**Hand-over note: heavy robot arm for a rental fleet**

I visited a firm that rents handling robots to foundries, forges and car plants, a few months at a time. They need a heavy-payload, floor-standing, six-axis robot arm. Their present units come back bent, or wait for weeks on a motor.

What it must do:
- Carry 360 kg at the tool flange, with the centre of the wrist at least 2.5 m from the base's turning axis.
- Work in every direction round the base, with no dead sector.
- Tilt the tool at least 100° each way.
- Reach 80°/s on each of the three main axes and 90°/s on each wrist axis, and repeat within ±0.1 mm.
- Enter a round furnace opening of 550 mm with the hand held straight, to half a metre behind the wrist's centre.

What it must fit:
- Floor plates already laid: eight M24 bolts at (±110, ±483) and (±483, ±110) mm, and two 20 mm pins at (±483, 0).
- Tools to ISO 9409-1-200-6-M12.
- A separate 400 V control cabinet.
- The crane in their yard: 2.7 t at most, lifted folded.

How it is treated:
- 10 to 55 °C, dust and water jets, IP65.
- Hirers jog axes into their limits. That must do no harm.
- If the base swing runs away at full speed, with the arm stretched and loaded, the machine itself must catch it. Parts may be sacrificed.
- Any motor must be changeable on site without splitting the arm's joints.

We would build 1,500 a year, counting our other customers. We are heavy-machine builders who cast and machine. We have no dies or permanent moulds for a machine of this size, and we don't make motors, reducers or ground gears.

## Design

## What the load asks of each axis

I place the shoulder 500 mm out from the turning axis and 1,045 mm up, with a link arm of 1,300 mm and a forearm of 1,025 mm dropped by 55 mm. Reach is 500 + 1,300 + 1,026 = 2,826 mm to the wrist centre. The tool face is 290 mm further.

Stretched level, the payload alone puts 360 × 9.81 × 2.616 m = 9.2 kNm on A2. The links add an estimated 8 kNm.

| Axis | Worst holding torque, kNm | Rated at joint, kNm |
|---|---|---|
| A2 | stretched level: 17.2, less 12.4 from a counterbalance = 4.8; leaning fully back: about 7.4, or 8.4 with the gas at 55 °C; level, empty and folded: about 7.3, or 8.8 with the gas at 55 °C | 9.0 |
| A3 | 4.6 payload + about 1.6 for wrist and forearm = 6.2 | 7.0 |
| A4, A5 | 360 × 9.81 × 0.29 = 1.0, and about 0.1 for the hand | 2.7 and 2.8 |
| A6 | none if the load is centred | 1.6 |

Rated torque is motor × ratio × 0.8, or the reducer's limit if that is less. For A2 that is 48 × 236 × 0.8 = 9.06 kNm, against a reducer of 9.0.

A1's drive carries no weight, only inertia, which I estimate at 6,600 kg m². Its peak of 22.5 kNm gives 3.4 rad/s², so it reaches 100°/s in about 0.5 s.

## Three choices that fix the layout

| Question | Option | Sized at the limit | Result |
|---|---|---|---|
| A2's weight | Drive alone | 17.2 kNm held on a 9.0 kNm drive | out |
| | Coil spring, 75 kN at the end of twice the stroke | ½ × 75 × 0.496 m = 18.6 kJ; at 800 MPa shear, 72 kg of wire, before its case and rod | out |
| | Oil cylinder on nitrogen accumulators | about 70 kg complete, with two accumulators of 10.7 kg | chosen |
| Wrist motors | At the wrist | 65 kg moved from 0.43 m behind A3 to 1 m ahead adds 0.9 kNm; A3 passes 7.0 | out |
| | Behind the elbow | they balance the forearm; no cable goes to the wrist | chosen |
| A1 end stop | Fixed lug and block | their widths come off a full turn | out |
| | Lug that drags a loose dog to a buffer | ±185.5° | chosen |

## Counterbalance

The bore is 80 mm and the rod 40 mm, with oil on the rod side: 3,770 mm². At 200 bar it pulls 75 kN. With the arm level the lever is 165 mm, so it gives 12.4 kNm. With the arm upright the lever is only 10 mm, so it hardly turns the link arm, whose own weight then needs no balancing. Level and stretched with no payload, it overbalances by 4.4 kNm. With the forearm folded under, that grows to 4.4 + 1.6 × (1 + cos 36°) = 7.3 kNm, or about 8.8 with the gas at 55 °C, which the drive must also hold. Leaning back to −130°, it pulls the arm forward on a lever of 120 mm, with 8.2 kNm. With the loaded forearm level, the drive must then hold about 7.4 kNm, or 8.4 with the gas at 55 °C.

The rod moves 248 mm over A2's range. The highest pressure, with the arm run fast to its forward end and gas at 55 °C, is an estimated 248 bar. Accumulators and burst disc are rated for 330.

## Driving a wrist from behind the elbow

Three equal motors stand in a row on one plate. The middle one drives the A6 tube directly. The outer two drive the A4 and A5 tubes by toothed belts. The tubes nest: 70/55, 50/36 and 32/14 mm, so 2.5 and 2 mm stay free between them. Each plugs onto its wrist shaft by a greased spline, so the wrist comes off as a unit.

A4's reducer is hollow. A5 goes on through mitre gears and a belt in one cheek of the fork, and A6 through mitre gears, a belt in the other cheek and a second mitre pair. Mitre gears run in oil, belts dry. Over the covers the fork is 420 mm wide and sweeps a circle of about 460 mm as it rolls.

## Catching a runaway swing

At 100°/s the payload moves at 5.4 m/s and holds ½ × 360 × 5.44² = 5.3 kJ. With the links I estimate 10 kJ. The motor's rotor, at 412 rad/s, adds about ½ × 0.0075 × 412² = 0.6 kJ. If the drive still pushes at its peak, it adds 22.5 kNm/0.3 m = 75 kN all the way to standstill.

Behind each buffer stands a steel tube of 40 × 4 mm, which folds over five eighths of its length. In S235 and 120 mm long, it would fold at 150 kN over 75 mm: 11 kJ. That catches the arm with the drive cut, but a pushing drive makes it 10.6 + 5.6 = 16.2 kJ. So the tube is of S355, with 470/360 of the tensile strength, and 160 mm long, about the most that the ring round the reducer takes. It is meant to fold at 196 kN over 100 mm: 19.6 kJ, against 10.6 + 7.5 = 18.1 kJ. Ten M16 screws and two 16 mm shear pins are meant to carry that force into the reducer's flange; how they share it isn't worked out yet.

A2, A3 and A5 have polyurethane buffers. Those on A2 and A3 are meant for jogging speed only; above it, drives and brakes must stop the arm first. A4 and A6 have no end stops, and no cable of the arm passes them.

## Materials and processes at 1,500 a year

| Pieces | Material | Process |
|---|---|---|
| Base frame, column, link arm | ductile iron | sand cast with cores, milled |
| Forearm, fork, swivel housing, covers | A356 | sand cast, solution treated and aged, milled |
| Wrist root; motor plate | 6061 | turned; laser cut and milled |
| Tubes, shafts, spindles, trunnion, rod, pins, tool flange | 42CrMo4 | turned; running seats ground |
| Roll flange, bearing cartridges, piston, spacer | C45 | turned |
| Stops, dog, cylinder eyes and head; barrel; crush tubes | S355 | flame cut and milled; turned and honed; sawn |
| Keeper, rings, tabs, conduit bracket, duct plate, panel | S235 | laser, the panel bent |
| Drum guard, trough liner, cable strap | DC01 | laser, rolled or bent |
| Resolver box; lid; board | 6061; 5052; FR4 | milled; laser; etched |
| Accumulator wedges | 6061 | sawn, drilled |

Sand casting needs only patterns and core boxes. It asks for 1.5° of draft and 3 mm of stock on machined faces.

The link arm stays iron. For equal stiffness in the same outline, its 18 mm wall would be 18 × 170/70 = 44 mm in aluminium, and hardly lighter. Ahead of A3 every kilogram counts, so the castings there are aluminium.

Motors, cycloidal reducers, gears, belts and bearings are bought. A1 and A2 take the same type of reducer, and A1 to A3 the same type of motor. Slotted spring pins clock the reducer joints, because they give where the holes of two pieces don't quite line up.

## Cables

The cabinet's cables plug in at one panel on the base. A 52 mm conduit rolls inside the drum as A1 turns, then runs up the link arm and arches over the elbow. The arch is 850 mm long, and A3's ends take 820.

## Building and servicing it

Base, A1 reducer and stop come first, then the column, then link arm and forearm, each with its reducer. The wrist is built on the bench. Its screws are driven along a flute in the fork while A4 is turned. The tubes follow from behind, the A6 tube on its motor, and then the other two wrist motors. A jack screw tensions each rear belt. The counterbalance is pinned in after these.

Motors unscrew without opening a joint, but the brake goes with the motor, so the arm must be hung first. A sling can't keep the counterbalance from throwing an empty arm upward, so the A2 motor is unscrewed with the arm empty and upright, where the cylinder has hardly any lever. If the arm is stuck elsewhere, the cylinder's oil must first be let off through a test coupling on its head. That takes a drain hose and a pump to refill it on site, and the hoist then bears the arm's full weight. The A6 motor comes out only after its two neighbours, with its tube shrunk on. Spare wrist motors must therefore come with their pulley or tube fitted. Three M24 threads in the column take hoist rings for the folded robot.

## Check against the brief

| Target | Verdict |
|---|---|
| 360 kg | not shown yet, even for a load centred at the flange: A3 is at 6.2 of 7.0 kNm, but A2 at up to 8.4 of 9.0 with the load, and 8.8 without it, on estimated weights. These must be summed from the model, and the motor's rating at 55 °C obtained; a lower gas charge would give A2 room |
| 2.5 m reach | met, 2,826 mm |
| No dead sector | met, ±185° |
| Tilt 100° | met, ±120° |
| 80 and 90°/s | to be tested; set for 90 to 100 and 110 to 160, with motors at up to 3,930 rpm |
| ±0.1 mm | to be tested; the motors' resolvers are the only position sensors |
| 550 mm opening | met, about 460 mm |
| Floor plates, tool standard | met: 28 mm holes and 20 mm pin holes at the places given; M12 threads on a 200 mm circle |
| 400 V cabinet | met: 400 V motors, plugged in at the base |
| 2.7 t | met, 2,417 kg |
| IP65, 10 to 55 °C | to be tested |
| Jogging into limits | to be tested, once the energy on each buffer is worked out |
| Runaway swing | open: 19.6 kJ against 18.1 with the drive still pushing at its peak, or 20.0 if its gears lose nothing; needs stronger tubes, then a crash test |
| Motor change | met, with the A6 order and the fitted spares above, and for A2 with the arm upright or the counterbalance slack |

Weak spots, all still open:
- A load centred more than about 200 mm ahead of the flange takes A3 past its rating, so long grippers must weigh less. The firm must tell us where its loads are centred.
- The crush tubes have little margin: 8% with the drive at its peak, and none if its gears lose nothing instead of the fifth assumed, as the drive then adds 9.4 kJ. Their 4 mm wall must grow, and the screws, pins and lug be recalculated for the higher force. Their folding force, and the 196 kN side load on A1's bearings, need proof. Before release, a crash test must show that a tube doesn't buckle sideways, and that the pins, the column's lug and A1's bearings stand this force.
- Only 24 mm is free above the A1 stop, so the column must be lifted to change a tube. Whether that suits the firm is still to be asked.
- One heavy spot beside the forearm's A3 motor face can't take a riser. The first castings should be cut open there; if they are porous, the spot needs a chill or less metal.

design.py (build123d, millimetres) builds the pieces and their assembly, and ends with product, the parts list, where each made piece names the folder of its shop programs. Its other words: bodies: what moves as one, the first standing still; joins: how the copies of a body hold; joints: a tree, each at 0 in the pose drawn; stops: copies that meet at the end of a range; loops: pins that close a linkage; couples: gears, screws, belts and cables; followers: pushed along until they touch; cables: drawn only; order: each copy with the way it comes from, and how far; show: about six seconds of the product at work; stands: false if it is held, hung or bolted down; mounted: what a wall, door or bench holds; pushed: stays until it is moved on; yearly: how many are made in a year; spec: the ratings, loads, sizes and flows of such a product; drives: what moves each axis; tools: tool points with their payload. Part 1 of 6:

FILE: design.py
"""Six-axis heavy-payload robot arm with an in-line wrist and a hydropneumatic counterbalance."""
import functools
import math
from bisect import bisect
from collections import namedtuple
from itertools import accumulate

from build123d import *


# ---- Axes. Each link is drawn with forward along -x and the link arm's side toward -y.
SHOULDER_OUT, SHOULDER_HIGH = 500, 1045
LINK, FOREARM, FOREARM_DROP, HAND = 1300, 1025, 55, 290
POSE = {"A1": 64, "A2": -103.5, "A3": 80.5, "A4": 5, "A5": 5, "A6": 0}
RANGE = {"A1": (-185, 185), "A2": (-130, 20), "A3": (-100, 144), "A4": (-350, 350), "A5": (-120, 120), "A6": (-350, 350)}
SPEED = {"A1": 100, "A2": 90, "A3": 90, "A4": 120, "A5": 110, "A6": 160}
RATIO = {"A1": 236, "A2": 236, "A3": 221, "A4": 171, "A5": 185, "A6": 131}
PAYLOAD = 360
MASTERED = {"A1": 20, "A2": -90, "A3": -5, "A4": 0, "A5": 0, "A6": 0}  # where a gauge pin or blade passes from link to link, and the resolvers are zeroed

# ---- Shop standards
Thread = namedtuple("Thread", "pitch head_d head_h socket clear")
METRIC = {3: Thread(0.5, 5.5, 3, 2.5, 3.4), 4: Thread(0.7, 7, 4, 3, 4.5), 5: Thread(0.8, 8.5, 5, 4, 5.5), 6: Thread(1, 10, 6, 5, 6.6),
          8: Thread(1.25, 13, 8, 6, 9), 10: Thread(1.5, 16, 10, 8, 11), 12: Thread(1.75, 18, 12, 10, 13.5),
          16: Thread(2, 24, 16, 14, 17.5), 20: Thread(2.5, 30, 20, 17, 22), 24: Thread(3, 36, 24, 19, 26)}
TAP_DRILL = {3: 2.5, 4: 3.3, 5: 4.2, 6: 5, 8: 6.8, 10: 8.5, 12: 10.2, 16: 14, 20: 17.5, 24: 21}
DRAFT = math.tan(math.radians(1.5))
STOCK = 3  # machining allowance on castings
LEAD = 0.8  # lead-in chamfer
PRESS = 0.03  # interference of a bush or outer ring in its bore
HUB_FIT, TUBE_FIT = 0.02, 0.06  # of a gear or pulley on its seat and over its key; of a pulley on a drive tube
SEAT = 0.012  # of a bearing on its journal, m5
RING_SLIDE, WARM_FIT = 0.01, 0.09  # play of a small bearing's outer ring, H6; interference of a large one in aluminium, R7, which still grips at 70 C
DOWEL_D, DOWEL_LONG = 10, 24  # the dowels are slotted spring pins ISO 8752, which give by what their two holes are out of line
DOWEL_WALL, DOWEL_SLIT, DOWEL_GRIP = 2, 1.5, 0.04  # the slit as fitted
ZERO_PIN_D, ZERO_DEEP, ZERO_NOTCH = 10, 12, (4, 8)  # mastering holes, and half-round notches (diameter, length)
SLIP = 0.06  # clearance of a spigot or plug
SQUEEZE, RUBBER_FIT = 0.15, 0.3  # share of a seal's section that is pressed away; oversize of a rubber cap or seal in its bore
LIP_GRIP = 1  # the most that a shaft opens a seal's lip, on the radius
CLAMP_HOLE = 9  # holes that hold a casting on the machine's table
LIFT_PAD, LIFT_DEEP = (56, 64), {16: 30, 24: 38}  # a pad for an eyebolt: depth and width
UP, DOWN = (Align.CENTER, Align.CENTER, Align.MIN), (Align.CENTER, Align.CENTER, Align.MAX)

# A set of like holes in a face. kind: "plain", "tap" (blind), "tap through" or "ream"; seat: (diameter, depth) of a counterbore; pitch: if it is fine.
Holes = namedtuple("Holes", "on points d depth kind seat pitch", defaults=("plain", None, None))


def pitch_of(holes):
    return holes.pitch or METRIC[holes.d].pitch


def tap_drill(holes):
    return holes.d - holes.pitch if holes.pitch else TAP_DRILL[holes.d]


def housing(bearing):
    """The bore that grips a bearing's outer ring, N7."""
    return bearing.outside - (0.02 if bearing.outside < 50 else PRESS)


def sliding(bearing):
    """The bore that a bearing's outer ring can slide in."""
    return bearing.outside + RING_SLIDE


def polar(r, angle):
    return r * math.cos(math.radians(angle)), r * math.sin(math.radians(angle))


def ring(count, r, start=0.0):
    return [polar(r, start + 360 * k / count) for k in range(count)]


def corners(x, y):
    return [(x, y), (-x, y), (-x, -y), (x, -y)]


def both_sides(points):
    return [*points, *((x, -y) for x, y in reversed(points))]


def top(z, x=0, y=0):
    return Plane((x, y, z), (1, 0, 0), (0, 0, 1))


def under(z, x=0, y=0):
    return Plane((x, y, z), (1, 0, 0), (0, 0, -1))


def near(y, x=0, z=0):
    """A face that looks toward -y; its points are (x, z)."""
    return Plane((x, y, z), (1, 0, 0), (0, -1, 0))


def far(y, x=0, z=0):
    """A face that looks toward +y; its points are (x, -z)."""
    return Plane((x, y, z), (1, 0, 0), (0, 1, 0))


def front(x, y=0, z=0):
    """A face that looks toward -x; its points are (z, y)."""
    return Plane((x, y, z), (0, 0, 1), (-1, 0, 0))


def back(x, y=0, z=0):
    """A face that looks toward +x; its points are (z, -y)."""
    return Plane((x, y, z), (0, 0, 1), (1, 0, 0))


def facing(at, way, x_dir=None):
    return Plane(at, x_dir, way) if x_dir else Plane(at, z_dir=way)


def radial(r, angle, z):
    """A face on a cylinder about z, looking outward."""
    return facing((*polar(r, angle), z), (*polar(1, angle), 0))


def oil_port(face, wall):
    """A thread for a taper plug, DIN 906 M12 x 1.5, and the way through the wall behind it."""
    thread = Holes(face, [(0, 0)], 12, 15, "tap", None, 1.5)
    return [thread, Holes(face.offset(-18), [(0, 0)], 10, wall - 18)] if wall > 18 else [thread]


def behind(points):
    """The same points on the face that lies against theirs."""
    return [(x, -y) for x, y in points]


def dowel_holes(face, points):
    return Holes(face, points, DOWEL_D, DOWEL_LONG / 2 + 1, "ream")


def zero_hole(face, at, deep=ZERO_DEEP):
    return Holes(face, [at], ZERO_PIN_D, deep, "ream")


def lifting_thread(root, along, d):
    """For an eyebolt, in a pad that rises from its root plane, and whose face looks along that plane's x."""
    return Holes(facing(root.from_local_coords((-along * DRAFT, 0, along)), root.x_dir + DRAFT * root.z_dir), [(0, 0)], d, LIFT_DEEP[d], "tap")


# ---- Cycloidal reducers. z = 0 is the carrier's face, and the unit lies below it. Insides
Reducer = namedtuple("Reducer", "hub_r hub_t core_r race_in race_out nose_r flange_r flange_from flange_to body_r length "
                                "case_m case_points carrier_m carrier_points through crank_at gear_r first_bearing dowels case_dowels")


def pillars(r, spread, start):
    return [polar(r, start + 120 * k + side * spread) for k in range(3) for side in (-1, 0, 1)]


MAIN_REDUCER = Reducer(198, 18, 190, 180, 208, 226, 272, 30, 60, 226, 190, 16, ring(24, 248, 7.5), 20, ring(16, 172, 11.25), 0, 86, 58, 50, [(172, 0)], [(0, 248)])
ELBOW_CASE_ANGLES = [*range(127, 178, 10), *range(200, 461, 20)]
STOP_SCREWS, ELBOW_PULLER_AT = 6, polar(203, 189)  # the first of these also hold the A3 stop; an open hole beside them
ELBOW_REDUCER = Reducer(182, 30, 160, 150, 174, 186, 222, 50, 78, 186, 158, 16, [polar(203, a) for a in ELBOW_CASE_ANGLES], 16, ring(28, 165, 0), 0, 76, 52, 50,
                        [polar(165, 360 / 56)], [polar(203, 230)])
ROLL_REDUCER = Reducer(100, 8, 98, 92, 108, 127, 152, 32, 86, 120, 130, 12, ring(24, 139, 7.5), 12, pillars(68, 17, 0), 122, 60, 28, 28, ring(3, 88), [(0, 139)])
BEND_REDUCER = Reducer(96, 9, 94, 88, 104, 116, 139, 94, 119, 116, 121, 10, ring(24, 127), 12, pillars(66, 18, 0), 110, 52, 28, 26, ring(3, 82, 10) + ring(3, 82, -10), [polar(127, 22.5)])
FLANGE_REDUCER = Reducer(88, 20, 84, 78, 92, 103, 121, 34, 73, 100, 94, 8, [polar(112, 90 * k + a) for k in range(4) for a in (25, 35, 45, 55, 65)], 10, ring(12, 75, 15), 0, 41, 24, 35,
                         [(75, 0)], [(112, 0)])
PILOT = 8  # depth of a reducer's hub in its seat

# ---- Servomotors. z = 0 is the flange, and the shaft points up.
Plug = namedtuple("Plug", "thread pitch socket_d socket_long out long")  # a right-angle socket and its plug
M23, M40 = Plug(23, 1, 28, 46, 22, 52), Plug(40, 1.5, 46, 62, 32, 78)
Motor = namedtuple("Motor", "square length pilot_d bolt_at bolt_m flange_t shaft_d shaft_long key_w rated peak power_plug slide")
MAIN_MOTOR = Motor(192, 340, 180, 76, 12, 16, 38, 58, 10, 48, 120, M40, 0)  # N m
WRIST_MOTOR = Motor(154, 296, 130, 58.5, 10, 14, 22, 78, 6, 20, 55, M23, 2)  # slide: each way in the slots of its flange
MOTOR_WASHER = (10.5, 25, 4)  # DIN 7349, over each of these slots
JACK_TAPS = [Holes(face(side * WRIST_MOTOR.square / 2, 0, -WRIST_MOTOR.flange_t / 2), [(0, 0)], 6, 12, "tap") for face, side in ((far, 1), (near, -1))]  # in the flange's edges
MOTOR_PILOT, MOTOR_SEAT = 4, 55  # the pilot's height; from a main reducer's face to its motor's flange
SOCKET_SIDE = 30

# ---- Base frame, drawn with its front toward -y
FOOTPRINT, PAD_WIDE, PAD_HIGH, PAD_CORNER, SCALLOP_R = 1050, 320, 39, 36, 448
FOOT_R, FOOT_CLEAR, FOOT_HIGH, FLOOR_TOP = 504, 4, 127, 30
TROUGH_R, SPIGOT_TOP = 412, 158
WINDOW_AT, WINDOW_WIDE, WINDOW_FROM, WINDOW_TO = (-131, -49, 49, 131), 262, 58, 112
A1_FACE = 570
BASE_TOP = A1_FACE - MAIN_REDUCER.flange_to
SUMP = A1_FACE - MAIN_REDUCER.length - 6
DRUM_R, DRUM_T, DRUM_TOP, DRUM_SEAM = 437, 2, 570, 0.6
DRUM_SCREW_Z, DRUM_SLITS, DRUM_SLIT_Z, DRUM_SLIT = 142, 11, 560, (44, 3)
PANEL_Y, PANEL_WIDE, PANEL_HIGH, PANEL_FOOT, PANEL_T = 392, 180, 360, 64, 4
MOTOR_SOCKET, MOTOR_SOCKET_Z, DATA_SOCKET, EARTH_STUD = (112, 36), (270, 325), (-40, 215), (45, 215)  # on the connector panel
PANEL_WINDOW = (170, 190, 359)  # in the drum: width, from, to
FLOOR_BOLTS = Holes(top(PAD_HIGH), [p for a, b in ((110, 483), (483, 110)) for p in corners(a, b)], 28, PAD_HIGH)
BASE_PINS = Holes(under(0), [(-483, 0), (483, 0)], 20, 22, "ream")
BASE_DRAINS = Holes(top(FLOOR_TOP), ring(8, 385, 22.5), CLAMP_HOLE, FLOOR_TOP)
BASE_LIFTING = Holes(top(FLOOR_TOP), ring(3, 360, 30), 16, FLOOR_TOP - FOOT_CLEAR, "tap through")  # the bare frame is hoisted by three eyebolts
BASE_RING = Holes(top(BASE_TOP), MAIN_REDUCER.case_points, 16, 34, "tap")
PANEL_PAD = FLOOR_TOP + 8
BASE_PANEL = Holes(top(PANEL_PAD), [(-72, PANEL_Y - 42), (72, PANEL_Y - 42)], 8, 18, "tap")
DRUM_SCREW_AT = (-90, 30, 150)
BASE_RIM = [Holes(facing((*polar(DRUM_R - DRUM_T, a), DRUM_SCREW_Z), (*polar(1, a), 0)), [(0, 0)], 6, 24, "tap through") for a in DRUM_SCREW_AT]
SOCKET_TAPS = [Holes(far(PANEL_Y, 0, z), corners(65, 16), 4, PANEL_T, "tap through") for z in MOTOR_SOCKET_Z]  # for A1 to A3, and for the wrist
DATA_TAP, EARTH_TAP = Holes(far(PANEL_Y, *DATA_SOCKET), [(0, 0)], 20, PANEL_T, "tap through", None, 1.5), Holes(far(PANEL_Y, *EARTH_STUD), [(0, 0)], 6, PANEL_T, "tap through")
PANEL_TAPS = [*SOCKET_TAPS, DATA_TAP, EARTH_TAP]
BASE_DOWEL = dowel_holes(BASE_RING.on, MAIN_REDUCER.case_dowels)
Holder = namedtuple("Holder", "high ring_r hole_at wide ear cuff")  # conduit holders; ear: how far hinge and latch stand out; cuff: how far behind its middle it takes the conduit's end
LOW_HOLDER, TALL_HOLDER, BALL_HOLDER = Holder(30, 33, 43, 36, 12, 0), Holder(94, 32, 43, 30, 2.5, 0), Holder(54, 44, 51, 48, 12, 66)
# The harness rolls in the drum between a holder on the pedestal and one under the column
HARNESS_R, HARNESS_FOOT, HARNESS_HEAD = 375, (132, 240), 75  # angle and height on the base; angle on the column
HARNESS_PAD_R, HARNESS_PAD_Z = 300, (70, 300)
BASE_CLAMP = Holes(facing((*polar(HARNESS_PAD_R - (HARNESS_FOOT[1] - HARNESS_PAD_Z[0]) * DRAFT, HARNESS_FOOT[0]), HARNESS_FOOT[1]), (*polar(1, HARNESS_FOOT[0]), DRAFT), (*polar(-DRAFT, HARNESS_FOOT[0]), 1)),
                   [(-TALL_HOLDER.hole_at, 0), (TALL_HOLDER.hole_at, 0)], 8, 15, "tap")
LINER_T, LINER_ARC = 2, 316
A1_DRAIN = oil_port(radial(282.5, 90, SUMP + 7), 60)

# ---- A1 stop. It lies on the reducer's flange, under the ten rear screws and on two shear pins. A lug under the column drags a dog along its track
# to a buffer at either end, so that A1 makes more than one turn. Each buffer stands on a tube that folds up at 196 kN over 100 and is then replaced:
# 19.6 kJ. The stretched arm has 10 at full load and speed, and its drive adds 7.5 if it still pushes at its peak. All steel that stands still stays 6 under the column's raw plate.
STOP_SPARE = 0.5  # degrees from the end of a range to its buffer
A1_STOP_R, A1_STOP_HALF, A1_STOP_T, A1_STOP_DROP = (230, 340), 75, 14, 40  # it stands T above the flange, and hangs DROP beside it
A1_STOP_SCREWS, SHEAR_PIN, SHEAR_PINS_AT = range(1, 11), (16, 40), [polar(248, a) for a in (45, 135)]  # which of the flange's screws; diameter and length; in the flange
PEDESTAL_STEP = BASE_TOP - 12  # the stop hangs down to it
TRACK_R, TRACK_DEEP, DOG_PLAY = (279, 331), 42, 0.4
DOG_FOOT, DOG_HEAD, DOG_HEAD_R, DOG_HIGH = 35, 8, (281, 319), 60  # degrees of its foot and its head; the lug lies over the foot's heel, so that it can't tip
A1_LUG_SPAN, A1_LUG_DEEP, A1_LUG_ROOT, A1_ZERO_R = 10, 22, 4, 310  # the lug is milled up to its root
DOG_TRAVEL = RANGE["A1"][1] + STOP_SPARE - 180 + (A1_LUG_SPAN + DOG_HEAD) / 2
CRUSH_D, CRUSH_WALL, CRUSH_LONG, CRUSH_R, CRUSH_AT = 40, 4, 160, 300, DOG_TRAVEL + DOG_FOOT  # its axis touches this circle at this angle
TRACK_BUFFER, BUFFER_SPIGOT = (38, 32, 20), 15  # diameters at foot and face, and length
BUFFER_FACE = -CRUSH_R * math.tan(math.radians(DOG_FOOT / 2))  # along the tube's axis, from where it touches the circle
CRUSH_END, CRUSH_SCREW_AT = BUFFER_FACE + TRACK_BUFFER[2] + CRUSH_LONG, 12


def along_crush_tube(along, out=0, side=1, angle=CRUSH_AT):
    x, y, z = Vector(CRUSH_R + out, along).rotate(Axis.Z, angle)
    return x, side * y


A1_STOP_HOLES = Holes(top(A1_STOP_T), [(y, -x) for x, y in (MAIN_REDUCER.case_points[k] for k in A1_STOP_SCREWS)], METRIC[16].clear, A1_STOP_T)
A1_STOP_PINS = Holes(top(A1_STOP_T), [(y, -x) for x, y in SHEAR_PINS_AT], SHEAR_PIN[0], A1_STOP_T + 1, "ream")
# One shear pin stands in a reamed hole, and the other in a slot that points at it
A1_STOP_PIN, (A1_STOP_SLOT_AT,) = A1_STOP_PINS._replace(points=A1_STOP_PINS.points[:1]), A1_STOP_PINS.points[1:]
A1_STOP_SLOT, A1_STOP_SLOT_PLAY = SHEAR_PIN[0] + SLIP, 1  # its width, and the pin's play each way along it
A1_STOP_ZERO = zero_hole(top(A1_STOP_T), polar(A1_ZERO_R, 90 - MASTERED["A1"]))
A1_STOP_FLOOR = Holes(under(-A1_STOP_DROP), [along_crush_tube(CRUSH_END - CRUSH_SCREW_AT, side=side) for side in (-1, 1)], METRIC[5].clear, A1_STOP_DROP + A1_STOP_T - TRACK_DEEP)
CRUSH_TAP = Holes(back(CRUSH_D / 2, 0, CRUSH_SCREW_AT), [(0, 0)], 5, CRUSH_WALL, "tap through")

# ---- Rotating column
PLATE_R, PLATE_UNDER, PLATE_TOP = 442, 578, 598
COLUMN_WALL, HUB_R, HUB_TOP = 20, 222, A1_FACE + 38
A2_FACE, RING_R, RING_NEAR, RING_FAR, RING_FAR_R, RIBS = -85, 276, -112, 60, 250, 8
WEB_FAR, SWEEP_R = A2_FACE + 38, 324
# z, front x, rear x, near y, far y, fullness
COLUMN_ROWS = [(590, -392, 424, -282, 282, 2.3), (606, -378, 412, -252, 256, 2.5), (630, -396, 410, -234, 240, 2.7), (670, -455, 420, -224, 232, 2.9),
               (730, -540, 460, -220, 230, 3.1), (790, -600, 486, -220, 230, 3.3), (870, -600, 484, -220, 230, 3.4), (960, -560, 464, -220, 230, 3.4),
               (1100, -500, 440, -220, 230, 3.4), (1260, -470, 420, -220, 230, 3.4)]
POCKET_ROWS = [(PLATE_TOP + 4, -374, 408, -232, 238, 2.5), *COLUMN_ROWS[2:-1]]  # the walls above the plate's blend
COLUMN_RIM = [(-440, 1250), (-300, 1215), (-10, 1068, 500), (250, 962, 400), (500, 940)]  # x, z, radius
FLANK_Y, FLANK = -234, [(-260, 868), (60, 672, 40), (200, 672, 40), (330, 790, 40), (330, 1180), (-260, 1180)]  # the raised panel on the near side
PIVOT_X, PIVOT_Z, PIVOT_Y, PIVOT_BOSS_R, PIVOT_D, PIVOT_DEEP = 378, 867, -340, 76, 70, 110
SHELF_FROM, SHELF_T = 300, 24  # ties the pivot boss to the far wall
DUCT_Y, DUCT = -205, [(300, 590), (478, 584, 12), (522, 662, 12), (502, 752, 12), (420, 752, 12), (300, 660, 12)]
DUCT_MOUTH, DUCT_MOUTH_D = (377, 667), 56
LEAD_HOLE, LEAD_HOLE_D = (-120, 900), 50  # in the far wall, for the A2 motor's leads
RISER_AT, RISER_D = (368, 60), 63  # where the harness comes up through the plate
BOX_AT, BOX_Y, BOX_SIZE, BOX_WALL, BOX_LID = (110, 850), 240, (220, 150, 56), 6, 3  # resolver box
BUFFER_D, BUFFER_LONG, BUFFER_STUD = 50, 44, 12
A2_BUFFER_R, A2_BUFFER_Y, A2_BUFFER_AT = 310, -146, 201.5
A2_HORN_Y, A2_HORN_FROM, A2_HORN_BOSSES = (-168, -116, -66), 141, (147, 182)
A2_LUG_R, A2_LUG_Y, A2_LUG_SPAN = (289, 334), (-182, -121), 12
A2_ZERO_AT, A2_ZERO_Y = A2_HORN_BOSSES[0], -157  # the gauge pin goes through the horn's upper boss
CONDUIT_D = 52
CLAMP_AT, TIES_AT = (-12, -346), (-54, -82)  # the conduit runs inboard of the lower accumulator, which dips as the link arm leans back
LAND_R, LAND_TOP, LAND_FROM, LAND_ARC = (286, 436), PLATE_TOP + 6, -103, 37  # on the plate, under the conduit's holder
SPARE_MOUTH, SPARE_MOUTH_D = (445, 690), (48, 56)  # for a tool's supply line: in the casting, and in the duct plate
# The whole robot, folded, hangs by three legs of a lifting tackle from swivel hoist rings M24 for 2.5 t each, round its centre of gravity:
# on the shoulder ring, on the pivot boss and on the shelf.
COLUMN_PADS = [Plane(at, (0, 0, 1), (0, -1, 0)) for at in ((-SHOULDER_OUT, 0, SHOULDER_HIGH + RING_R + 2), (PIVOT_X, -150, PIVOT_Z + PIVOT_BOSS_R + 11))]
SHELF_BOSS_AT, SHELF_BOSS_R, SHELF_BOSS_HIGH = (345, 110), 30, 48
COLUMN_LIFTING = [*(lifting_thread(root, 68, 24) for root in COLUMN_PADS), Holes(top(PIVOT_Z + SHELF_BOSS_HIGH), [SHELF_BOSS_AT], 24, LIFT_DEEP[24], "tap")]
COLUMN_A1 = Holes(top(HUB_TOP), MAIN_REDUCER.carrier_points, METRIC[20].clear, HUB_TOP - A1_FACE)
COLUMN_A2 = Holes(far(WEB_FAR, -SHOULDER_OUT, SHOULDER_HIGH), MAIN_REDUCER.carrier_points, METRIC[20].clear, WEB_FAR - A2_FACE)
COLUMN_M1 = Holes(top(A1_FACE + MOTOR_SEAT), corners(MAIN_MOTOR.bolt_at, MAIN_MOTOR.bolt_at), 12, 24, "tap")
COLUMN_M2 = Holes(far(A2_FACE + MOTOR_SEAT, -SHOULDER_OUT, SHOULDER_HIGH), corners(MAIN_MOTOR.bolt_at, MAIN_MOTOR.bolt_at), 12, 24, "tap")
A1_FILLER, A2_FILLER = (oil_port(holes.on.shift_origin(holes.on.from_local_coords((-116, 0))), MOTOR_SEAT) for holes in (COLUMN_M1, COLUMN_M2))
COLUMN_DUCT = Holes(near(DUCT_Y), [(316, 640), (400, 716), (428, 738), (490, 738), (466, 600), (400, 602)], 6, 12, "tap")
COLUMN_BOX = Holes(far(BOX_Y, *BOX_AT), corners(96, 30), 6, 14, "tap")
SIGNAL_D, DATA_D, MOUTH_WAYS = 7, 9, [*(polar(11, a) for a in (60, 0, -60, 120, 180, -120)), (0, 0)]  # six resolver leads round the data cable
BOX_MOUTH, BOX_MOUTH_D, BOARD_AT, BOARD_SIZE, BOARD_R, BOARD_T, BOARD_LIFT = (78, 0), 44, -16, (140, 104), 2, 1.6, 10
BOARD_HOLES = [*corners(65, 47), (65, 15), (-65, -15), (15, 47)]
BOARD_PLUGS = [(x, y) for x in (62, -62) for y in (30, 0, -30)] + [(0, 43)]  # J1 to J6 for the resolvers, J7 for the data cable
POST_D, REBATE, REBATE_DEEP, GASKET_T = 8, 3, 2, 3
BOX_FLOOR = Holes(top(BOX_WALL), COLUMN_BOX.points, METRIC[6].clear, BOX_WALL)
BOX_RIM = Holes(top(BOX_SIZE[2]), corners(BOX_SIZE[0] / 2 - 9, BOX_SIZE[1] / 2 - 9), 4, 10, "tap")
BOX_POSTS = Holes(top(BOX_WALL + BOARD_LIFT, BOARD_AT), BOARD_HOLES, 3, 8, "tap")
COLUMN_DRAINS = Holes(top(PLATE_TOP), [(x, y) for x, y in corners(200, 350)], CLAMP_HOLE, PLATE_TOP - PLATE_UNDER)
POCKET_DRAIN = Holes(under(PLATE_UNDER), [(355, 50)], 16, 26)  # from the floor of the A1 motor's pocket into the cable trough
COLUMN_CLAMP = Holes(top(LAND_TOP, *CLAMP_AT), [(0, -LOW_HOLDER.hole_at), (0, LOW_HOLDER.hole_at)], 8, 16, "tap")
COLUMN_HARNESS = Holes(facing((*polar(HARNESS_R, HARNESS_HEAD), PLATE_UNDER), (0, 0, -1), (*polar(1, HARNESS_HEAD), 0)), BASE_CLAMP.points, 8, 14, "tap")
COLUMN_DOWELS = [dowel_holes(face, behind(MAIN_REDUCER.dowels)) for face in (under(A1_FACE), near(A2_FACE, -SHOULDER_OUT, SHOULDER_HIGH))]
PIVOT_LOCK, PIVOT_GROOVE, PIVOT_GROOVE_AT = (12, 45), (62, 13), 40  # a set screw holds the pivot pin by a groove (diameter, width), so far inside the boss
COLUMN_LOCK = Holes(back(PIVOT_X + PIVOT_BOSS_R + 1, PIVOT_Y + PIVOT_GROOVE_AT, PIVOT_Z), [(0, 0)], PIVOT_LOCK[0], PIVOT_BOSS_R + 2 - PIVOT_D / 2, "tap through")

# ---- Link arm: A2 at the origin, A3 at z = LINK
LINK_WALL, LINK_PARTING, LINK_INNER, LINK_FACE, LINK_EDGE = 18, -275, -250, -510, 20
# z, front and rear x at the parting, front and rear x of the outer face, y of the outer face at its front and rear
LINK_ROWS = [(-130, -284, 296, -236, 288, -510, -510), (0, -277, 262, -222, 254, -510, -510), (135, -262, 232, -200, 214, -510, -510),
             (230, -238, 212, -184, 196, -510, -510), (340, -200, 194, -167, 180, -510, -510), (510, -161, 173, -143, 163, -510, -510),
             (700, -145, 159, -130, 151, -510, -510), (850, -142, 155, -131, 148, -510, -508), (985, -146, 164, -139, 157, -510, -486),
             (1120, -163, 184, -157, 179, -506, -444), (1220, -187, 199, -182, 195, -488, -408)]
HEAD_R, HEAD_POCKET_R, HEAD_FLOOR, HEAD_SLOPE = 205, 183, -264, (-420, 0.18, 0.42)  # the rim's y over A3, and its slopes along x and z
HUB_DRUM_R, HUB_DRUM_FACE = 280, -304
ROD_AT, ROD_Y, EAR_R, ROD_EYE_WIDE = (168, -26), -395, 90, 70
ROD_PIN_D, ROD_PIN_HEAD_D, ROD_PIN_END, EAR_GAP = 50, 70, -312, 5
EAR_INSIDE, HUB_BOSS_FACE = ROD_Y - ROD_EYE_WIDE / 2 - EAR_GAP, ROD_Y + ROD_EYE_WIDE / 2 + EAR_GAP
EAR_COLLAR_R = 82  # the ear's boss spreads to this on the wall, behind the keeper's recess
ROD_WAY_Y, ROD_WAY_Z, ROD_WAY_R = (-462, HUB_DRUM_FACE + 6), (-200, 90), 70  # in the rear wall, which runs out on the hub in its arch
ARCH = [(-300, -150), (-232, 30, 70), (-130, 50, 260), (0, 26, 120)]  # x, z, radius
HOOD_EDGE = [(-240, -88), (-282, -88), (-400, 2, 200), (-450, 21, 200), (-520, 34), (-520, -160), (-240, -160)]  # y, z: 4 thick where the arch runs out
KEEPER_D, KEEPER_T = 118, 10
RECESS, RECESS_DEEP, RECESS_TILT = (136, 62), 7, 5  # two in the outer face, for a supply line's holders; the upper one leans with that face
LINK_RECESSES = [near(LINK_FACE + RECESS_DEEP, 5, 217), facing((2, -489, 998), (*polar(1, RECESS_TILT - 90), 0), (*polar(1, RECESS_TILT), 0))]
LINK_PADS = [near(LINK_PARTING, x, z) for x, z in ((216, 230), (158, 850))]  # on its back, each side of its centre of gravity
LINK_LIFTING = [lifting_thread(root, 45, 16) for root in LINK_PADS]
GROOVE_FROM, GROOVE_TO, GROOVE_DEEP, GROOVE_R = 262, 945, 13, 62
HEAD_LAND_R, HEAD_SUNK = 140, 8  # the A3 carrier bears outside this radius
A3_FACE, A3_BUFFER_R, A3_BUFFER_Y, A3_BUFFER_LONG = -228, 247, -203, 36
A3_STOP_HALF = 18  # degrees; the lug under the head
ELBOW_CAP_D, ELBOW_CAP_T = 80, 10
FOOT_BOSSES, FOOT_BOSS_Y = [(-50, -28), (90, -2)], -322
FOOT_CLAMP_AT, HEAD_CLAMP_AT, FOOT_PLATE_T = (8, 40), (14, LINK - 120), 8
FOOT_PLATE = [(-66, -44, 12), (-20, -6, 20), (60, 0, 20), (106, -25, 12), (106, 20, 10), (64, 60, 8), (-48, 60, 8), (-66, -6, 20)]
FOOT_PLATE_TAPS = Holes(top(FOOT_PLATE_T, *FOOT_CLAMP_AT), [(-LOW_HOLDER.hole_at, 0), (LOW_HOLDER.hole_at, 0)], 8, FOOT_PLATE_T, "tap through")
LINK_RING = Holes(far(A2_FACE - MAIN_REDUCER.flange_to), MAIN_REDUCER.case_points, 16, 34, "tap")
LINK_HEAD = Holes(near(HEAD_FLOOR, 0, LINK), ELBOW_REDUCER.carrier_points, METRIC[16].clear, A3_FACE - HEAD_FLOOR)
LINK_KEEPER = Holes(near(LINK_FACE + KEEPER_T + 2, *ROD_AT), ring(3, 46, 10), 8, 16, "tap")
LINK_ACCESSORY = [Holes(floor, [(-15, z), (15, z)], 8, 12, "tap") for floor, z in zip(LINK_RECESSES, (7, -12))]
A3_ZERO_R, A2_ZERO_LINK = HEAD_R + 10, A2_ZERO_AT - 90 - MASTERED["A2"]
LINK_LUGS = Holes(near(LINK_PARTING - 44), [(-218, -208), (0, LINK + A3_ZERO_R)], CLAMP_HOLE, 64)
LINK_ZEROS = [zero_hole(facing((polar(HUB_DRUM_R - 3, A2_ZERO_LINK)[0], A2_ZERO_Y, polar(HUB_DRUM_R - 3, A2_ZERO_LINK)[1]), (polar(1, A2_ZERO_LINK)[0], 0, polar(1, A2_ZERO_LINK)[1])), (0, 0)),
              zero_hole(LINK_LUGS.on, LINK_LUGS.points[1], LINK_LUGS.depth + 1)]
LINK_DOWELS = [dowel_holes(LINK_RING.on, MAIN_REDUCER.case_dowels), dowel_holes(far(A3_FACE, 0, LINK), behind(ELBOW_REDUCER.dowels))]
LINK_FOOT = Holes(near(FOOT_BOSS_Y), FOOT_BOSSES, 8, 16, "tap")
A2_DRAIN = oil_port(under(-HUB_DRUM_R, 0, LINK_PARTING + 20), 34)
HEAD_DISC_Y = HEAD_FLOOR - 8
LINK_DISC = Holes(near(HEAD_DISC_Y + 5, 0, LINK), ring(3, 80, 30), 6, 12, "tap")  # for a puller; button screws keep them clean
LINK_HEAD_CLAMP = Holes(near(HEAD_DISC_Y, *HEAD_CLAMP_AT), [(-TALL_HOLDER.hole_at, 0), (TALL_HOLDER.hole_at, 0)], 8, 16, "tap")

# ---- Forearm: A3 at the origin, the wrist's axis FOREARM_DROP below it
FOREARM_WALL, NOSE_R, ROOT_BACK = 15, 151, 536
NOSE_X, TAIL_X, MOTOR_PLATE_T, MOTOR_PITCH = ROOT_BACK - FOREARM, 265, 20, 160
# x, bottom z, top z, near y, far y, fullness
FOREARM_ROWS = [(NOSE_X - STOCK, -206, 96, -151, 151, 2), (-430, -207, 98, -148, 148, 2.05), (-340, -210, 110, -134, 134, 2.3), (-240, -215, 130, -120, 116, 2.7),
                (-120, -223, 152, -114, 102, 3.2), (20, -240, 172, -112, 100, 3.8), (150, -284, 186, -110, 100, 4.6), (TAIL_X + STOCK, -306, 196, -108, 102, 6)]
ELBOW_BOSS_R, A3_MOTOR_Y, BULKHEAD = 244, 105, (158, 190)
ELBOW_SEAT = A3_FACE + ELBOW_REDUCER.flange_to
ELBOW_SUMP = A3_FACE + ELBOW_REDUCER.length + 5
ARM_CLAMP_AT, ARM_CLAMP_SEAT = (-256, -44), 130
FOREARM_PADS = [Plane((x, 0, z), (0, 0, 1), (0, 1, 0)) for x, z in ((-400, 108), (180, 192))]  # on its top, behind the ridge
FOREARM_LIFTING = [lifting_thread(root, 36, 16) for root in FOREARM_PADS]
ELBOW_LUG = (232, 254, -117, 16)  # under the elbow boss: radii, start and span
ACCESS_AT, ACCESS_D, ACCESS_T, ACCESS_Y = (-330, -FOREARM_DROP), 110, 12, 136  # hand hole to steady the tubes as they are plugged on
FOREARM_NOSE = Holes(front(NOSE_X, 0, -FOREARM_DROP), ROLL_REDUCER.case_points, 12, 27, "tap")
FOREARM_RING = Holes(near(ELBOW_SEAT), ELBOW_REDUCER.case_points, 16, 36, "tap")
NOSE_DOWEL, RING_DOWEL = dowel_holes(FOREARM_NOSE.on, ROLL_REDUCER.case_dowels), dowel_holes(FOREARM_RING.on, ELBOW_REDUCER.case_dowels)
FOREARM_M3 = Holes(far(A3_MOTOR_Y), corners(MAIN_MOTOR.bolt_at, MAIN_MOTOR.bolt_at), 12, 26, "tap")
FOREARM_TAIL = Holes(back(TAIL_X, 0, -FOREARM_DROP), both_sides([(-200, 88), (-30, 90), (30, 90), (200, 88)]), 10, 24, "tap")
TAIL_DOWELS, TAIL_MOUTH = dowel_holes(FOREARM_TAIL.on, [(150, 88), (-150, -88)]), (440, 140, 50)
BELT_HOLE_D, BELT_HOLE_Y, BELT_CAP_Y, BELT_CAP = 50, 104, 100, (55, 10)  # through these the belts are laid on the motors' pulleys and their tension is measured
BELT_HOLES = [(x, z - FOREARM_DROP) for x, z in ((222, -80), (226, 80))]
FOREARM_DRAINS = Holes(back(BULKHEAD[1] + STOCK, 0, -FOREARM_DROP), [(-117, 0), (117, 0)], CLAMP_HOLE, FOREARM_WALL + STOCK)
NOSE_DRAINS = Holes(FOREARM_NOSE.on, FOREARM_DRAINS.points, CLAMP_HOLE, 50)
FOREARM_CLAMP = Holes(top(ARM_CLAMP_SEAT, *ARM_CLAMP_AT), [(-BALL_HOLDER.hole_at, 0), (BALL_HOLDER.hole_at, 0)], 8, 38, "tap through")
FOREARM_RETAINER = Holes(back(BULKHEAD[1], 0, -FOREARM_DROP), [(-58, 0), (58, 0)], 6, 13, "tap")  # for two washers that hold the A4 tube's bearing
RETAINER = (6.6, 22, 2)
A3_FILLER, A3_DRAIN = (oil_port(face, 54) for face in (top(ELBOW_BOSS_R - 1, 0, ELBOW_SEAT + 60), under(1 - ELBOW_BOSS_R, 0, ELBOW_SEAT + 60)))
STRAP_SEAT = (205, 112)
FOREARM_STRAP = Holes(facing((STRAP_SEAT[0], A3_MOTOR_Y, STRAP_SEAT[1]), (0, 1, 0), (0, 0, 1)), [(-42, 0), (42, 0)], 6, 12, "tap")
MOTOR_PLATE = (490, 200, 24)  # height, width, corner radius
WRIST_MOTOR_AT = {"A5": MOTOR_PITCH, "A6": 0, "A4": -MOTOR_PITCH}
BELT_SLACK, BELT_SHIFT = 5, WRIST_MOTOR.slide  # without their screws, the A4 and A5 motors slide so far in to take their belts; a jack screw draws each out, and holds it there
PLATE_MOTORS = Holes(top(MOTOR_PLATE_T), [(at + x, y) for at in WRIST_MOTOR_AT.values() for x, y in corners(WRIST_MOTOR.bolt_at, WRIST_MOTOR.bolt_at)], 10, MOTOR_PLATE_T, "tap through")
PLATE_EDGE = Holes(top(MOTOR_PLATE_T), FOREARM_TAIL.points, METRIC[10].clear, MOTOR_PLATE_T)
PLATE_DOWELS = dowel_holes(under(0), behind(TAIL_DOWELS.points))
TAB_WIDE, TAB_T = 44, 8  # at each end of the motor plate, for the jack screw
PLATE_TABS = [Holes(face(side * MOTOR_PLATE[0] / 2, 0, MOTOR_PLATE_T / 2), [(0, 14), (0, -14)], 6, 14, "tap") for face, side in ((front, -1), (back, 1))]
TAB_HOLES, TAB_JACK = (Holes(top(TAB_T), points, METRIC[6].clear, TAB_T) for points in (PLATE_TABS[0].points, [((MOTOR_PLATE_T + WRIST_MOTOR.flange_t) / 2, 0)]))

# ---- Wrist drive shafts, by x in the forearm. Each tube plugs onto a shaft of the wrist by a hardened, greased spline, and each shaft is borne right at its plug.
Splines = namedtuple("Splines", "size module teeth end")  # involute, centred on its flanks; size: over the shaft's teeth; end: where the shaft ends
A4_SPLINE, A5_SPLINE, A6_SPLINE = Splines(62, 1, 60, -368), Splines(39.8, 1, 38, -314), Splines(16.8, 0.6, 26, -260)
SPLINE_LONG, SPLINE_ANGLE, FLANK_PLAY = 25, 25, 0.06  # pressure angle and depth of tooth are those of the shop's hobs
PLUG_LONG, FUNNEL, CHIP_ROOM = 50, 3, 6  # a spline with the neck that its hob runs out into; the cone at a socket's mouth, and the groove behind it
A5_TUBE_PLAY = 2  # from the A5 shaft's end to the floor of its socket, which keeps the tube's bearing in the motor plate
A5_SOCKET = A5_SPLINE._replace(end=A5_SPLINE.end + A5_TUBE_PLAY - CHIP_ROOM)
A4_TUBE, A5_TUBE, A6_TUBE = ((spline.end - SPLINE_LONG - FUNNEL, end) for spline, end in ((A4_SPLINE, 225), (A5_SOCKET, 278), (A6_SPLINE, 240)))
A4_TUBE_D, A5_TUBE_D, A6_TUBE_D = (70, 55), (50, 36), (32, 14)  # outside, inside
A4_PULLEY_X, A5_PULLEY_X, A4_HUB_D, A5_HUB_D = 199, 232, 64, 48
A6_MOTOR_PLUG, A6_MOTOR_RELIEF = TAIL_X + MOTOR_PLATE_T - WRIST_MOTOR.shaft_long - 2, 28  # the floor of the socket that is shrunk onto the motor's shaft; the groove behind its keyway
Circlip = namedtuple("Circlip", "shaft thick groove_d groove_wide back lug")  # DIN 471
A6_CIRCLIP, SPINDLE_CIRCLIP = Circlip(17, 1, 16.2, 1.1, 2.3, 3.8), Circlip(20, 1.2, 19, 1.3, 2.6, 4)
Bearing = namedtuple("Bearing", "name bore outside wide grams")
A4_TUBE_BEARING, A5_TUBE_BEARING = Bearing("6013-2RS", 65, 100, 18, 440), Bearing("6009-2RS", 45, 75, 16, 245)
A5_PLUG_BEARING, A6_PLUG_BEARING = Bearing("61808-2Z/C3", 40, 52, 7, 34), Bearing("61903-2Z/C3", 17, 30, 7, 18)
A5_SHAFT_BEARING, SPINDLE_BEARING = Bearing("6306", 30, 72, 19, 350), Bearing("6204-2RS/C3", 20, 47, 14, 106)
CHEEK_BEARING, NEEDLE_BEARING = Bearing("16020-2RS/C4", 100, 150, 16, 910), Bearing("HK 1712", 17, 23, 12, 12)
THRUST_BEARING, SHIM = Bearing("AXK 1730 with two washers AS 1730", 17, 30, 4, 13), (20, 28, 2)
PIVOT_BEARING, ROD_BEARING = Bearing("NNF 5014-2LS", 70, 110, 54, 1850), Bearing("NNF 5010-2LS", 50, 80, 40, 760)
A5_SHAFT_SEAL, A6_SHAFT_SEAL, SPINDLE_SEAL, SPINDLE_SEAL_AT = (40, 62, 7), (17, 26, 7), (24, 42, 8), 124  # they close the oil baths of the mitre gears
BELT_PITCH, BELT_WIDE, BELT_BACK, BELT_CORD = 8, 21, 2.5, 0.8  # 8MGT, polyurethane with a carbon cord
REAR_TEETH, WRIST_TEETH, PULLEY_WIDE, PULLEY_RIM = 36, 28, 26, 2
GROOVE = [(3.5, 0.2), (2.7, -0.7), (2.1, -2.4), (0, -3.5)]  # half of a pulley's groove: across, and down from the outside
IDLER_TEETH, IDLER_JOURNAL, IDLER_FOOT, IDLER_THROW, IDLER_PUSH = 22, 32, 26, 7, 8  # its eccentric pushes the belt out by 1 to 15
# The mitre gears have case-hardened, ground spiral teeth and run in oil at 11.5 m/s; the A5 pair bears 47 N m when it starts, with 920 MPa on its flanks and 370 in its roots
BEVEL_MODULE, BEVEL_TEETH, BEVEL_FACE, BEVEL_SPIRAL, BEVEL_TOE, BEVEL_BACK, BACKLASH = 3, 21, 15, 35, 24, 46, 0.12
BEVEL_LEAD = round(math.pi * (math.sqrt(2) * BEVEL_MODULE * BEVEL_TEETH - BEVEL_FACE) / math.tan(math.radians(BEVEL_SPIRAL)))  # of the spiral, in the middle of the face
BEVEL_TIP_D = BEVEL_MODULE * (BEVEL_TEETH + 1)  # stub teeth, which pass the bores of the cartridges
SPINDLE_D, PULLEY_D, SPINDLE_END, PULLEY_FROM = 18, 19, 195, 169
CARTRIDGE_D, CARTRIDGE_FROM, CARTRIDGE_SEAT, CARTRIDGE_TO, CARTRIDGE_FLANGE = 68, 48, 140, 148, 92
KEY = {**dict.fromkeys((SPINDLE_D, PULLEY_D, WRIST_MOTOR.shaft_d), (6, 6, 3.5)), **dict.fromkeys((28, A5_HUB_D, A4_HUB_D), (8, 4, 2))}  # shaft: width, height, depth in the shaft
KEY_LONG, PINION_KEY, PULLEY_KEY = 18, 28, 25


def pulley_r(teeth):
    return teeth * BELT_PITCH / (2 * math.pi) - BELT_CORD


# ---- Wrist: its centre at the origin, A5 along y
A4_FACE, FORK_BACK, FORK_NECK = 388, 368, 346
OUTPUT_R, OUTPUT_T = 128, 26
CHEEK_IN, CHEEK_OUT, CHEEK_FLOOR, FORK_WALL, THROAT_R, NECK_CLEAR = 115, 165, 140, 14, 154, 127
A5_CROSS, A6_CROSS = 288, 208  # from A5 to the cross shafts: belts of 800 and 640
Paddle = namedtuple("Paddle", "r end_x end_z end_r rim screws")
NEAR_CHEEK = Paddle(120, 250, 24, 70, 34, both_sides([(-94, 35), (-45, 88), (43, 92), (128, 85), (215, 76), (293, 44)]))
FAR_FRONT, FAR_REAR = both_sides([polar(131, a) for a in (157.5, 112.5, 67.5)]), both_sides([(150, 109), (250, 89), (334, 58)])  # the front ones go into the A5 reducer's flange
FAR_CHEEK = Paddle(148, 292, 20, 70, 25, FAR_FRONT + FAR_REAR)
COVER_DOME = [(-STOCK, -0.8), (10, 2.8), (20, 11), (30, 26), (39, 44), (45, 64)]  # height, inset
COVER_ROOM, COVER_SEAT, COVER_PLUGS = [(22, 42), (31, 52), (35, 62)], 12, [(0, 80), (0, -80)]
# x, half height, half width, fullness
FORK_ROWS = [(40, 104, 152, 4), (150, 123, 157, 3.2), (230, 135, 156, 2.6), (295, 143, 152, 2.2), (FORK_NECK - 4, 146, 147, 2)]
A5_FACE = CHEEK_FLOOR - BEND_REDUCER.flange_from
SWIVEL_SIDE, SWIVEL_NOSE, SWIVEL_R, SWIVEL_DRUM_R, A6_FACE = 112, -179, 121, 139, -252
FORK_RING = Holes(back(FORK_BACK), ring(24, 117, 7.5), 8, 22, "tap")
FORK_DOWEL = dowel_holes(FORK_RING.on, [(108, 0)])
FORK_REDUCER = Holes(far(CHEEK_FLOOR), BEND_REDUCER.case_points, 10, CHEEK_FLOOR - CHEEK_IN, "tap through")
FORK_CASE_DOWEL = dowel_holes(FORK_REDUCER.on, behind(BEND_REDUCER.case_dowels))
BEND_COVER, BEND_SUNK = Holes(under(-BEND_REDUCER.flange_to), FAR_FRONT, 8, 16, "tap"), 11  # in the back of the A5 reducer's flange, whose own screws are sunk
CARTRIDGE_POINTS = ring(4, 39.5, 45)

FORK_CARTRIDGES = [Holes(near(-CHEEK_FLOOR, A6_CROSS), CARTRIDGE_POINTS, 6, 14, "tap"), Holes(far(CHEEK_FLOOR, A5_CROSS), CARTRIDGE_POINTS, 6, 14, "tap")]
IDLERS_AT = [(x, pulley_r(WRIST_TEETH) - pulley_r(IDLER_TEETH) + IDLER_PUSH) for x in (180, 122)]  # far and near cheek
FORK_IDLERS = [Holes(face, [(x + IDLER_THROW, y)], 8, 15, "tap") for face, (x, y) in zip((far(CHEEK_FLOOR), near(-CHEEK_FLOOR)), IDLERS_AT)]
CHEEK_BEARING_AT, CLAMP_RING, TRUNNION_RING, CLAMP_GAP = 122, (140, 178, 4), (66, 112, 4), 0.1  # each of the bearing's rings stands proud of its seat, and a ring clamps it
FORK_CLAMP = Holes(near(CLAMP_GAP - CHEEK_BEARING_AT - CHEEK_BEARING.wide), ring(6, 83, 30), 5, 14, "tap")
PINION_WAY = BEVEL_TIP_D + 1  # behind the A5 shaft's bearing
FORK_COVERS = [Holes(near(-CHEEK_OUT), NEAR_CHEEK.screws, 8, 16, "tap"), Holes(far(CHEEK_OUT), FAR_REAR, 8, 16, "tap")]
NOSE_BOSS_X, NOSE_BOSS_R = 174, 18  # on the throat's wall: it bears the A6 shaft in front of its gear
FORK_NEEDLE = Holes(back(NOSE_BOSS_X), [(0, 0)], NEEDLE_BEARING.outside, NEEDLE_BEARING.wide + 1, "ream")
FLUTE_WIDE, FLUTE_FLOOR, FLUTE_FROM = 20, 130, 180  # along the fork's top, for the driver of the wrist's screws
FORK_FILLER, FORK_DRAIN = oil_port(top(FLUTE_FLOOR, 290), 24), oil_port(facing((302, *polar(151, 222)), (0, *polar(1, 222))), 18)
A5_BUFFER, A5_BUFFER_AT = (40, 12, 8, 10), 160  # diameter, length, stud and its length
A5_ZERO_AT = (-104, 0)
FORK_GAUGE = Holes(facing((50 * DRAFT - NEAR_CHEEK.r - 3, -CHEEK_IN - 20, 0), (-1, -DRAFT, 0)), [(0, 0)], 6, 7, "tap")  # in the near cheek's nose, for the cartridge that takes the mastering gauge
FORK_ZERO, SWIVEL_ZERO = zero_hole(near(-CHEEK_OUT), A5_ZERO_AT, CHEEK_OUT - CHEEK_IN + 1), zero_hole(near(2 - SWIVEL_SIDE), A5_ZERO_AT, 7)  # under the near cover
SWIVEL_A5 = Holes(far(A5_FACE), BEND_REDUCER.carrier_points, 12, 23, "tap")
SWIVEL_DOWELS = dowel_holes(SWIVEL_A5.on, behind(BEND_REDUCER.dowels))
SWIVEL_A6 = Holes(front(SWIVEL_NOSE), FLANGE_REDUCER.case_points, 8, 19, "tap")
SWIVEL_CASE_DOWEL = dowel_holes(SWIVEL_A6.on, FLANGE_REDUCER.case_dowels)
SWIVEL_OIL_WAYS = Holes(front(-CARTRIDGE_SEAT - STOCK), [(70, 0), (-70, 0)], 10, 28)  # the mitre gears share the A6 reducer's oil
SWIVEL_FILLER = oil_port(top(SWIVEL_R - 2, -102), 26)
SWIVEL_CARTRIDGE = Holes(front(-CARTRIDGE_SEAT), CARTRIDGE_POINTS, 6, 14, "tap")
SWIVEL_TRUNNION = Holes(near(-SWIVEL_SIDE), ring(6, 41.5, 0), 6, 15, "tap")
SWIVEL_PAD = Holes(near(-SWIVEL_R - 1, -168, 5), [(0, 24), (0, -24)], 6, 10, "tap")
OUTPUT_RING = Holes(top(OUTPUT_T), FORK_RING.points, METRIC[8].clear, OUTPUT_T, "plain", (14, 10))
OUTPUT_CARRIER = Holes(top(A4_FACE - FORK_BACK), behind(ROLL_REDUCER.carrier_points), 12, A4_FACE - FORK_BACK, "tap through")
OUTPUT_DOWELS = [dowel_holes(OUTPUT_CARRIER.on, behind(ROLL_REDUCER.dowels)), dowel_holes(under(0), behind(FORK_DOWEL.points))]
ROLL_SEAL, ROOT_SEAL, ROLL_BORE = (50, 62, 7), (65, 85, 10), 43  # at the two ends of the hollow input gear, and its bore
ROOT_T = ROOT_BACK - A4_FACE - ROLL_REDUCER.flange_to
ROOT_RING = Holes(top(ROOT_T), ROLL_REDUCER.case_points, METRIC[12].clear, ROOT_T)
ROOT_DOWELS = [dowel_holes(ROOT_RING.on, ROLL_REDUCER.case_dowels), dowel_holes(under(0), behind(NOSE_DOWEL.points))]
# Tool flange to ISO 9409-1-200-6-M12: the standard's six threads lie 30, 90 and 150 degrees each way from the pin, and there are five more between them
FLANGE_D, FLANGE_T, FLANGE_HUB_R, FLANGE_LONG, FLANGE_PILOT_D, FLANGE_PILOT_DEEP = 250, 16, 109, 58, 125, 12
FLANGE_GROOVES, FACE_GROOVE = (-34, -46), (111, 118, 4)  # the rim outside the face's groove is level with the face
FLANGE_TOOL = Holes(top(0), ring(12, 100)[1:], 12, 18, "tap")
FLANGE_DOWEL = Holes(top(0), [(100, 0)], 12, 14, "ream")
FLANGE_SCREWS = Holes(top(0), FLANGE_REDUCER.carrier_points, METRIC[10].clear, HAND + A6_FACE, "plain", (18, 14))
FLANGE_CLOCK = dowel_holes(under(-HAND - A6_FACE), behind(FLANGE_REDUCER.dowels))

# ---- Counterbalance: its rear pivot at the origin, the rod along +z, up along +x. Charged to 177 bar with the link arm upright,
# it reaches 200 bar with the arm level and pulls 75 kN on a lever of 165: 12.4 kN m, which leaves the A2 drive 4.8 with full payload and -4.4 with none.
# With the arm run fast to the end of its range and the gas at 55 C it reaches 248 bar, three quarters of the 330 that its accumulators and its burst disc are rated for.
EYE_R, EYE_WIDE, EYE_NECK, EYE_NECK_WIDE, EYE_THREAD, EYE_LIP_D = 83, 100, 92, 106, 88, 84
BARREL_D, BORE_D, BARREL_THREAD, BARREL_TO, THREAD_LONG, FINE = 104, 80, 100, 462, 22, 2
COLLAR_FROM, HEAD_COLLAR_D, BARREL_SEAM = 420, 120, (100, 2, 1)  # the head's collar takes the barrel's thread; a ring groove at the barrel's eye end: place, width, depth
SPIGOT_D, SPIGOT_LEAD, O_RING, BACK_UP_T = 96, 4, (90, 3.5), 1.4  # the barrel's end, which seals in the head by an O-ring with a back-up ring
O_RING_GROOVE = (90.4, 452, 6.2)  # diameter, place, width
HEAD_FROM, HEAD_TO, HEAD_D, HEAD_ARM, HEAD_ARM_WIDE, HEAD_NOSE_D, HEAD_NOSE_TO, HEAD_CHAMBER = 440, 498, 128, 174, 70, 96, 517, 478
EYE_SHIM = (EYE_THREAD + 0.2, BARREL_D, FINE)  # laminated, one pitch thick: it is peeled until the head's arms stand upright with both threads tight
BARREL_FROM = EYE_NECK + EYE_SHIM[2]
VESSEL_D, VESSEL_LONG, VESSEL_OUT, VESSEL_AT, VESSEL_WALL = 170, 256, 145, 298, 10
# Two wedges on one screw steady each accumulator on the barrel. They are drawn up against a sleeve, and touch the accumulator only with a rubber pad,
# so that its port feels 100 N m however tight the screw is
WEDGE_AT, WEDGE_LONG, WEDGE_Y, WEDGE_TOUCH, WEDGE_SCREW_AT = 260, 18, (22, 36), 27, 56
WEDGE_SLEEVE, WEDGE_PAD, PAD_SQUEEZE = (5.3, 7, 2 * WEDGE_Y[0]), (11, 3), 0.4  # the pad's width and thickness
ROD_D, ROD_THREAD, ROD_TAP, ROD_LONG, ROD_EYE_R, ROD_EYE_NECK = 40, 30, 36, 454, 56, 96  # ROD_LONG: between its shoulders
PISTON_D, PISTON_LONG, PISTON_GROOVE_D, PISTON_SEAL_WIDE = 79.2, 56, 68, 10
GUIDE_RING, GUIDE_RINGS_AT, PISTON_SEAL_AT = (77, BORE_D - 0.04, 10), (6, 40), 23
PISTON_GROOVES = [(PISTON_GROOVE_D, PISTON_SEAL_AT, PISTON_SEAL_WIDE), *((GUIDE_RING[0], z, GUIDE_RING[2]) for z in GUIDE_RINGS_AT)]
ROD_SEAL, GUIDE_BUSH, WIPER = (50, 7), (44, 20), (50, 5)  # outside, length
ROD_SEAL_AT, ROD_SEAL_LAND = HEAD_CHAMBER + 3, ROD_D + 0.2  # its groove is closed, and 1 longer than the seal
BUSH_AT = HEAD_NOSE_TO - WIPER[1] - GUIDE_BUSH[1]
ROD_GROUND, BUSH_BORE = ROD_D - 0.08, ROD_D + 0.06  # with 0.02 of chrome on the rod and the bush pressed in, 0.07 of clearance is left
GALLERY_Z, GALLERY_D, GAUGE_AT, VALVES_AT, VENT_Z = 472, 10, 104, (-80, -120), 80
BELLOWS_TO, BELLOWS_FOLDS, FOLD_DEEP, COLLAR_R = 612, 10, 18, ROD_D / 2 + 4
HEAD_VESSELS = Holes(under(HEAD_FROM), [(VESSEL_OUT, 0), (-VESSEL_OUT, 0)], 22, 16, "tap", None, 1.5)
HEAD_PORTS = Holes(near(-HEAD_ARM_WIDE / 2, 0, GALLERY_Z), [(x, 0) for x in (GAUGE_AT, *VALVES_AT)], 12, 13, "tap", None, 1.5)
HEAD_ENDS = [Holes(on, [(0, 0)], 12, 13, "tap", None, 1.5) for on in (back(HEAD_ARM, 0, GALLERY_Z), front(-HEAD_ARM, 0, GALLERY_Z))]
HEAD_GALLERY = [*(Holes(end.on.offset(-16), end.points, GALLERY_D, HEAD_ARM - 16 - BORE_D / 2) for end in HEAD_ENDS),
                Holes(HEAD_VESSELS.on, HEAD_VESSELS.points, 6, GALLERY_Z - HEAD_FROM - 1), Holes(HEAD_PORTS.on, HEAD_PORTS.points, 5, HEAD_ARM_WIDE / 2 - 1)]
EYE_VENT = Holes(back(EYE_NECK_WIDE / 2, 0, VENT_Z), [(0, 0)], 12, 13, "tap", None, 1.5)
EYE_AIRWAYS = [Holes(EYE_VENT.on, [(0, 0)], 5, EYE_NECK_WIDE / 2 - 29), Holes(top(EYE_NECK + THREAD_LONG), [(28, 0)], 6, EYE_NECK + THREAD_LONG - VENT_Z + 5)]
EYE_NIPPLE = Holes(back(EYE_R), [(0, 0)], 6, 8, "tap")
EYE_GREASE = Holes(EYE_NIPPLE.on, [(0, 0)], 3, EYE_R - PIVOT_BEARING.outside / 2)  # to the groove in the bearing's outer ring
ROD_EYE_TAP = Holes(under(-ROD_EYE_NECK), [(0, 0)], ROD_THREAD, ROD_TAP + 4, "tap", None, FINE)
PISTON_TAP = ROD_EYE_TAP._replace(on=top(PISTON_LONG))  # blind, so that no oil passes along the thread
PIVOT_HEAD_D, PIVOT_HEAD_T, PIVOT_CAP_D, PIVOT_CAP_T = 80, 24, 100, 8
PIVOT_NIPPLE = Holes(top(0), [(0, 0)], 12, 13, "tap", None, 1.5)
PIVOT_MIDDLE = PIVOT_HEAD_T + PIVOT_BEARING.wide / 2
PIVOT_GREASE = [Holes(top(-16), [(0, 0)], 5, PIVOT_MIDDLE - 14), Holes(back(PIVOT_D / 2, 0, -PIVOT_MIDDLE), [(0, 0)], 4, PIVOT_D / 2 - 2)]  # to the bearing's own hole
ROD_PIN_LONG = ROD_PIN_END - 4 - LINK_KEEPER.on.origin.Y
ROD_PIN_SCREWS = Holes(top(0), ring(3, 16, 350), 6, 14, "tap")
KEEPER_HOLES = [Holes(top(KEEPER_T), LINK_KEEPER.points, METRIC[8].clear, KEEPER_T), Holes(top(KEEPER_T), ROD_PIN_SCREWS.points, METRIC[6].clear, KEEPER_T)]


# ================================================================ Sketches and features

def shape(points):
    """A closed outline through (x, y), (x, y, corner radius) or (x, y, -chamfer)."""
    with BuildSketch() as sketch:
        turn = sum(a[0] * b[1] - a[1] * b[0] for a, b in zip(points, [*points[1:], points[0]]))
        Polygon(*(p[:2] for p in (points if turn > 0 else points[::-1])), align=None)
        for x, y, r in (p for p in points if len(p) > 2):
            (fillet if r > 0 else chamfer)(sketch.vertices().sort_by_distance((x, y, 0))[0], abs(r))
    return sketch.sketch


def oblong(wide, high, r, x=0, y=0):
    with BuildSketch() as sketch:
        with Locations((x, y)):
            RectangleRounded(wide, high, r)
    return sketch.sketch
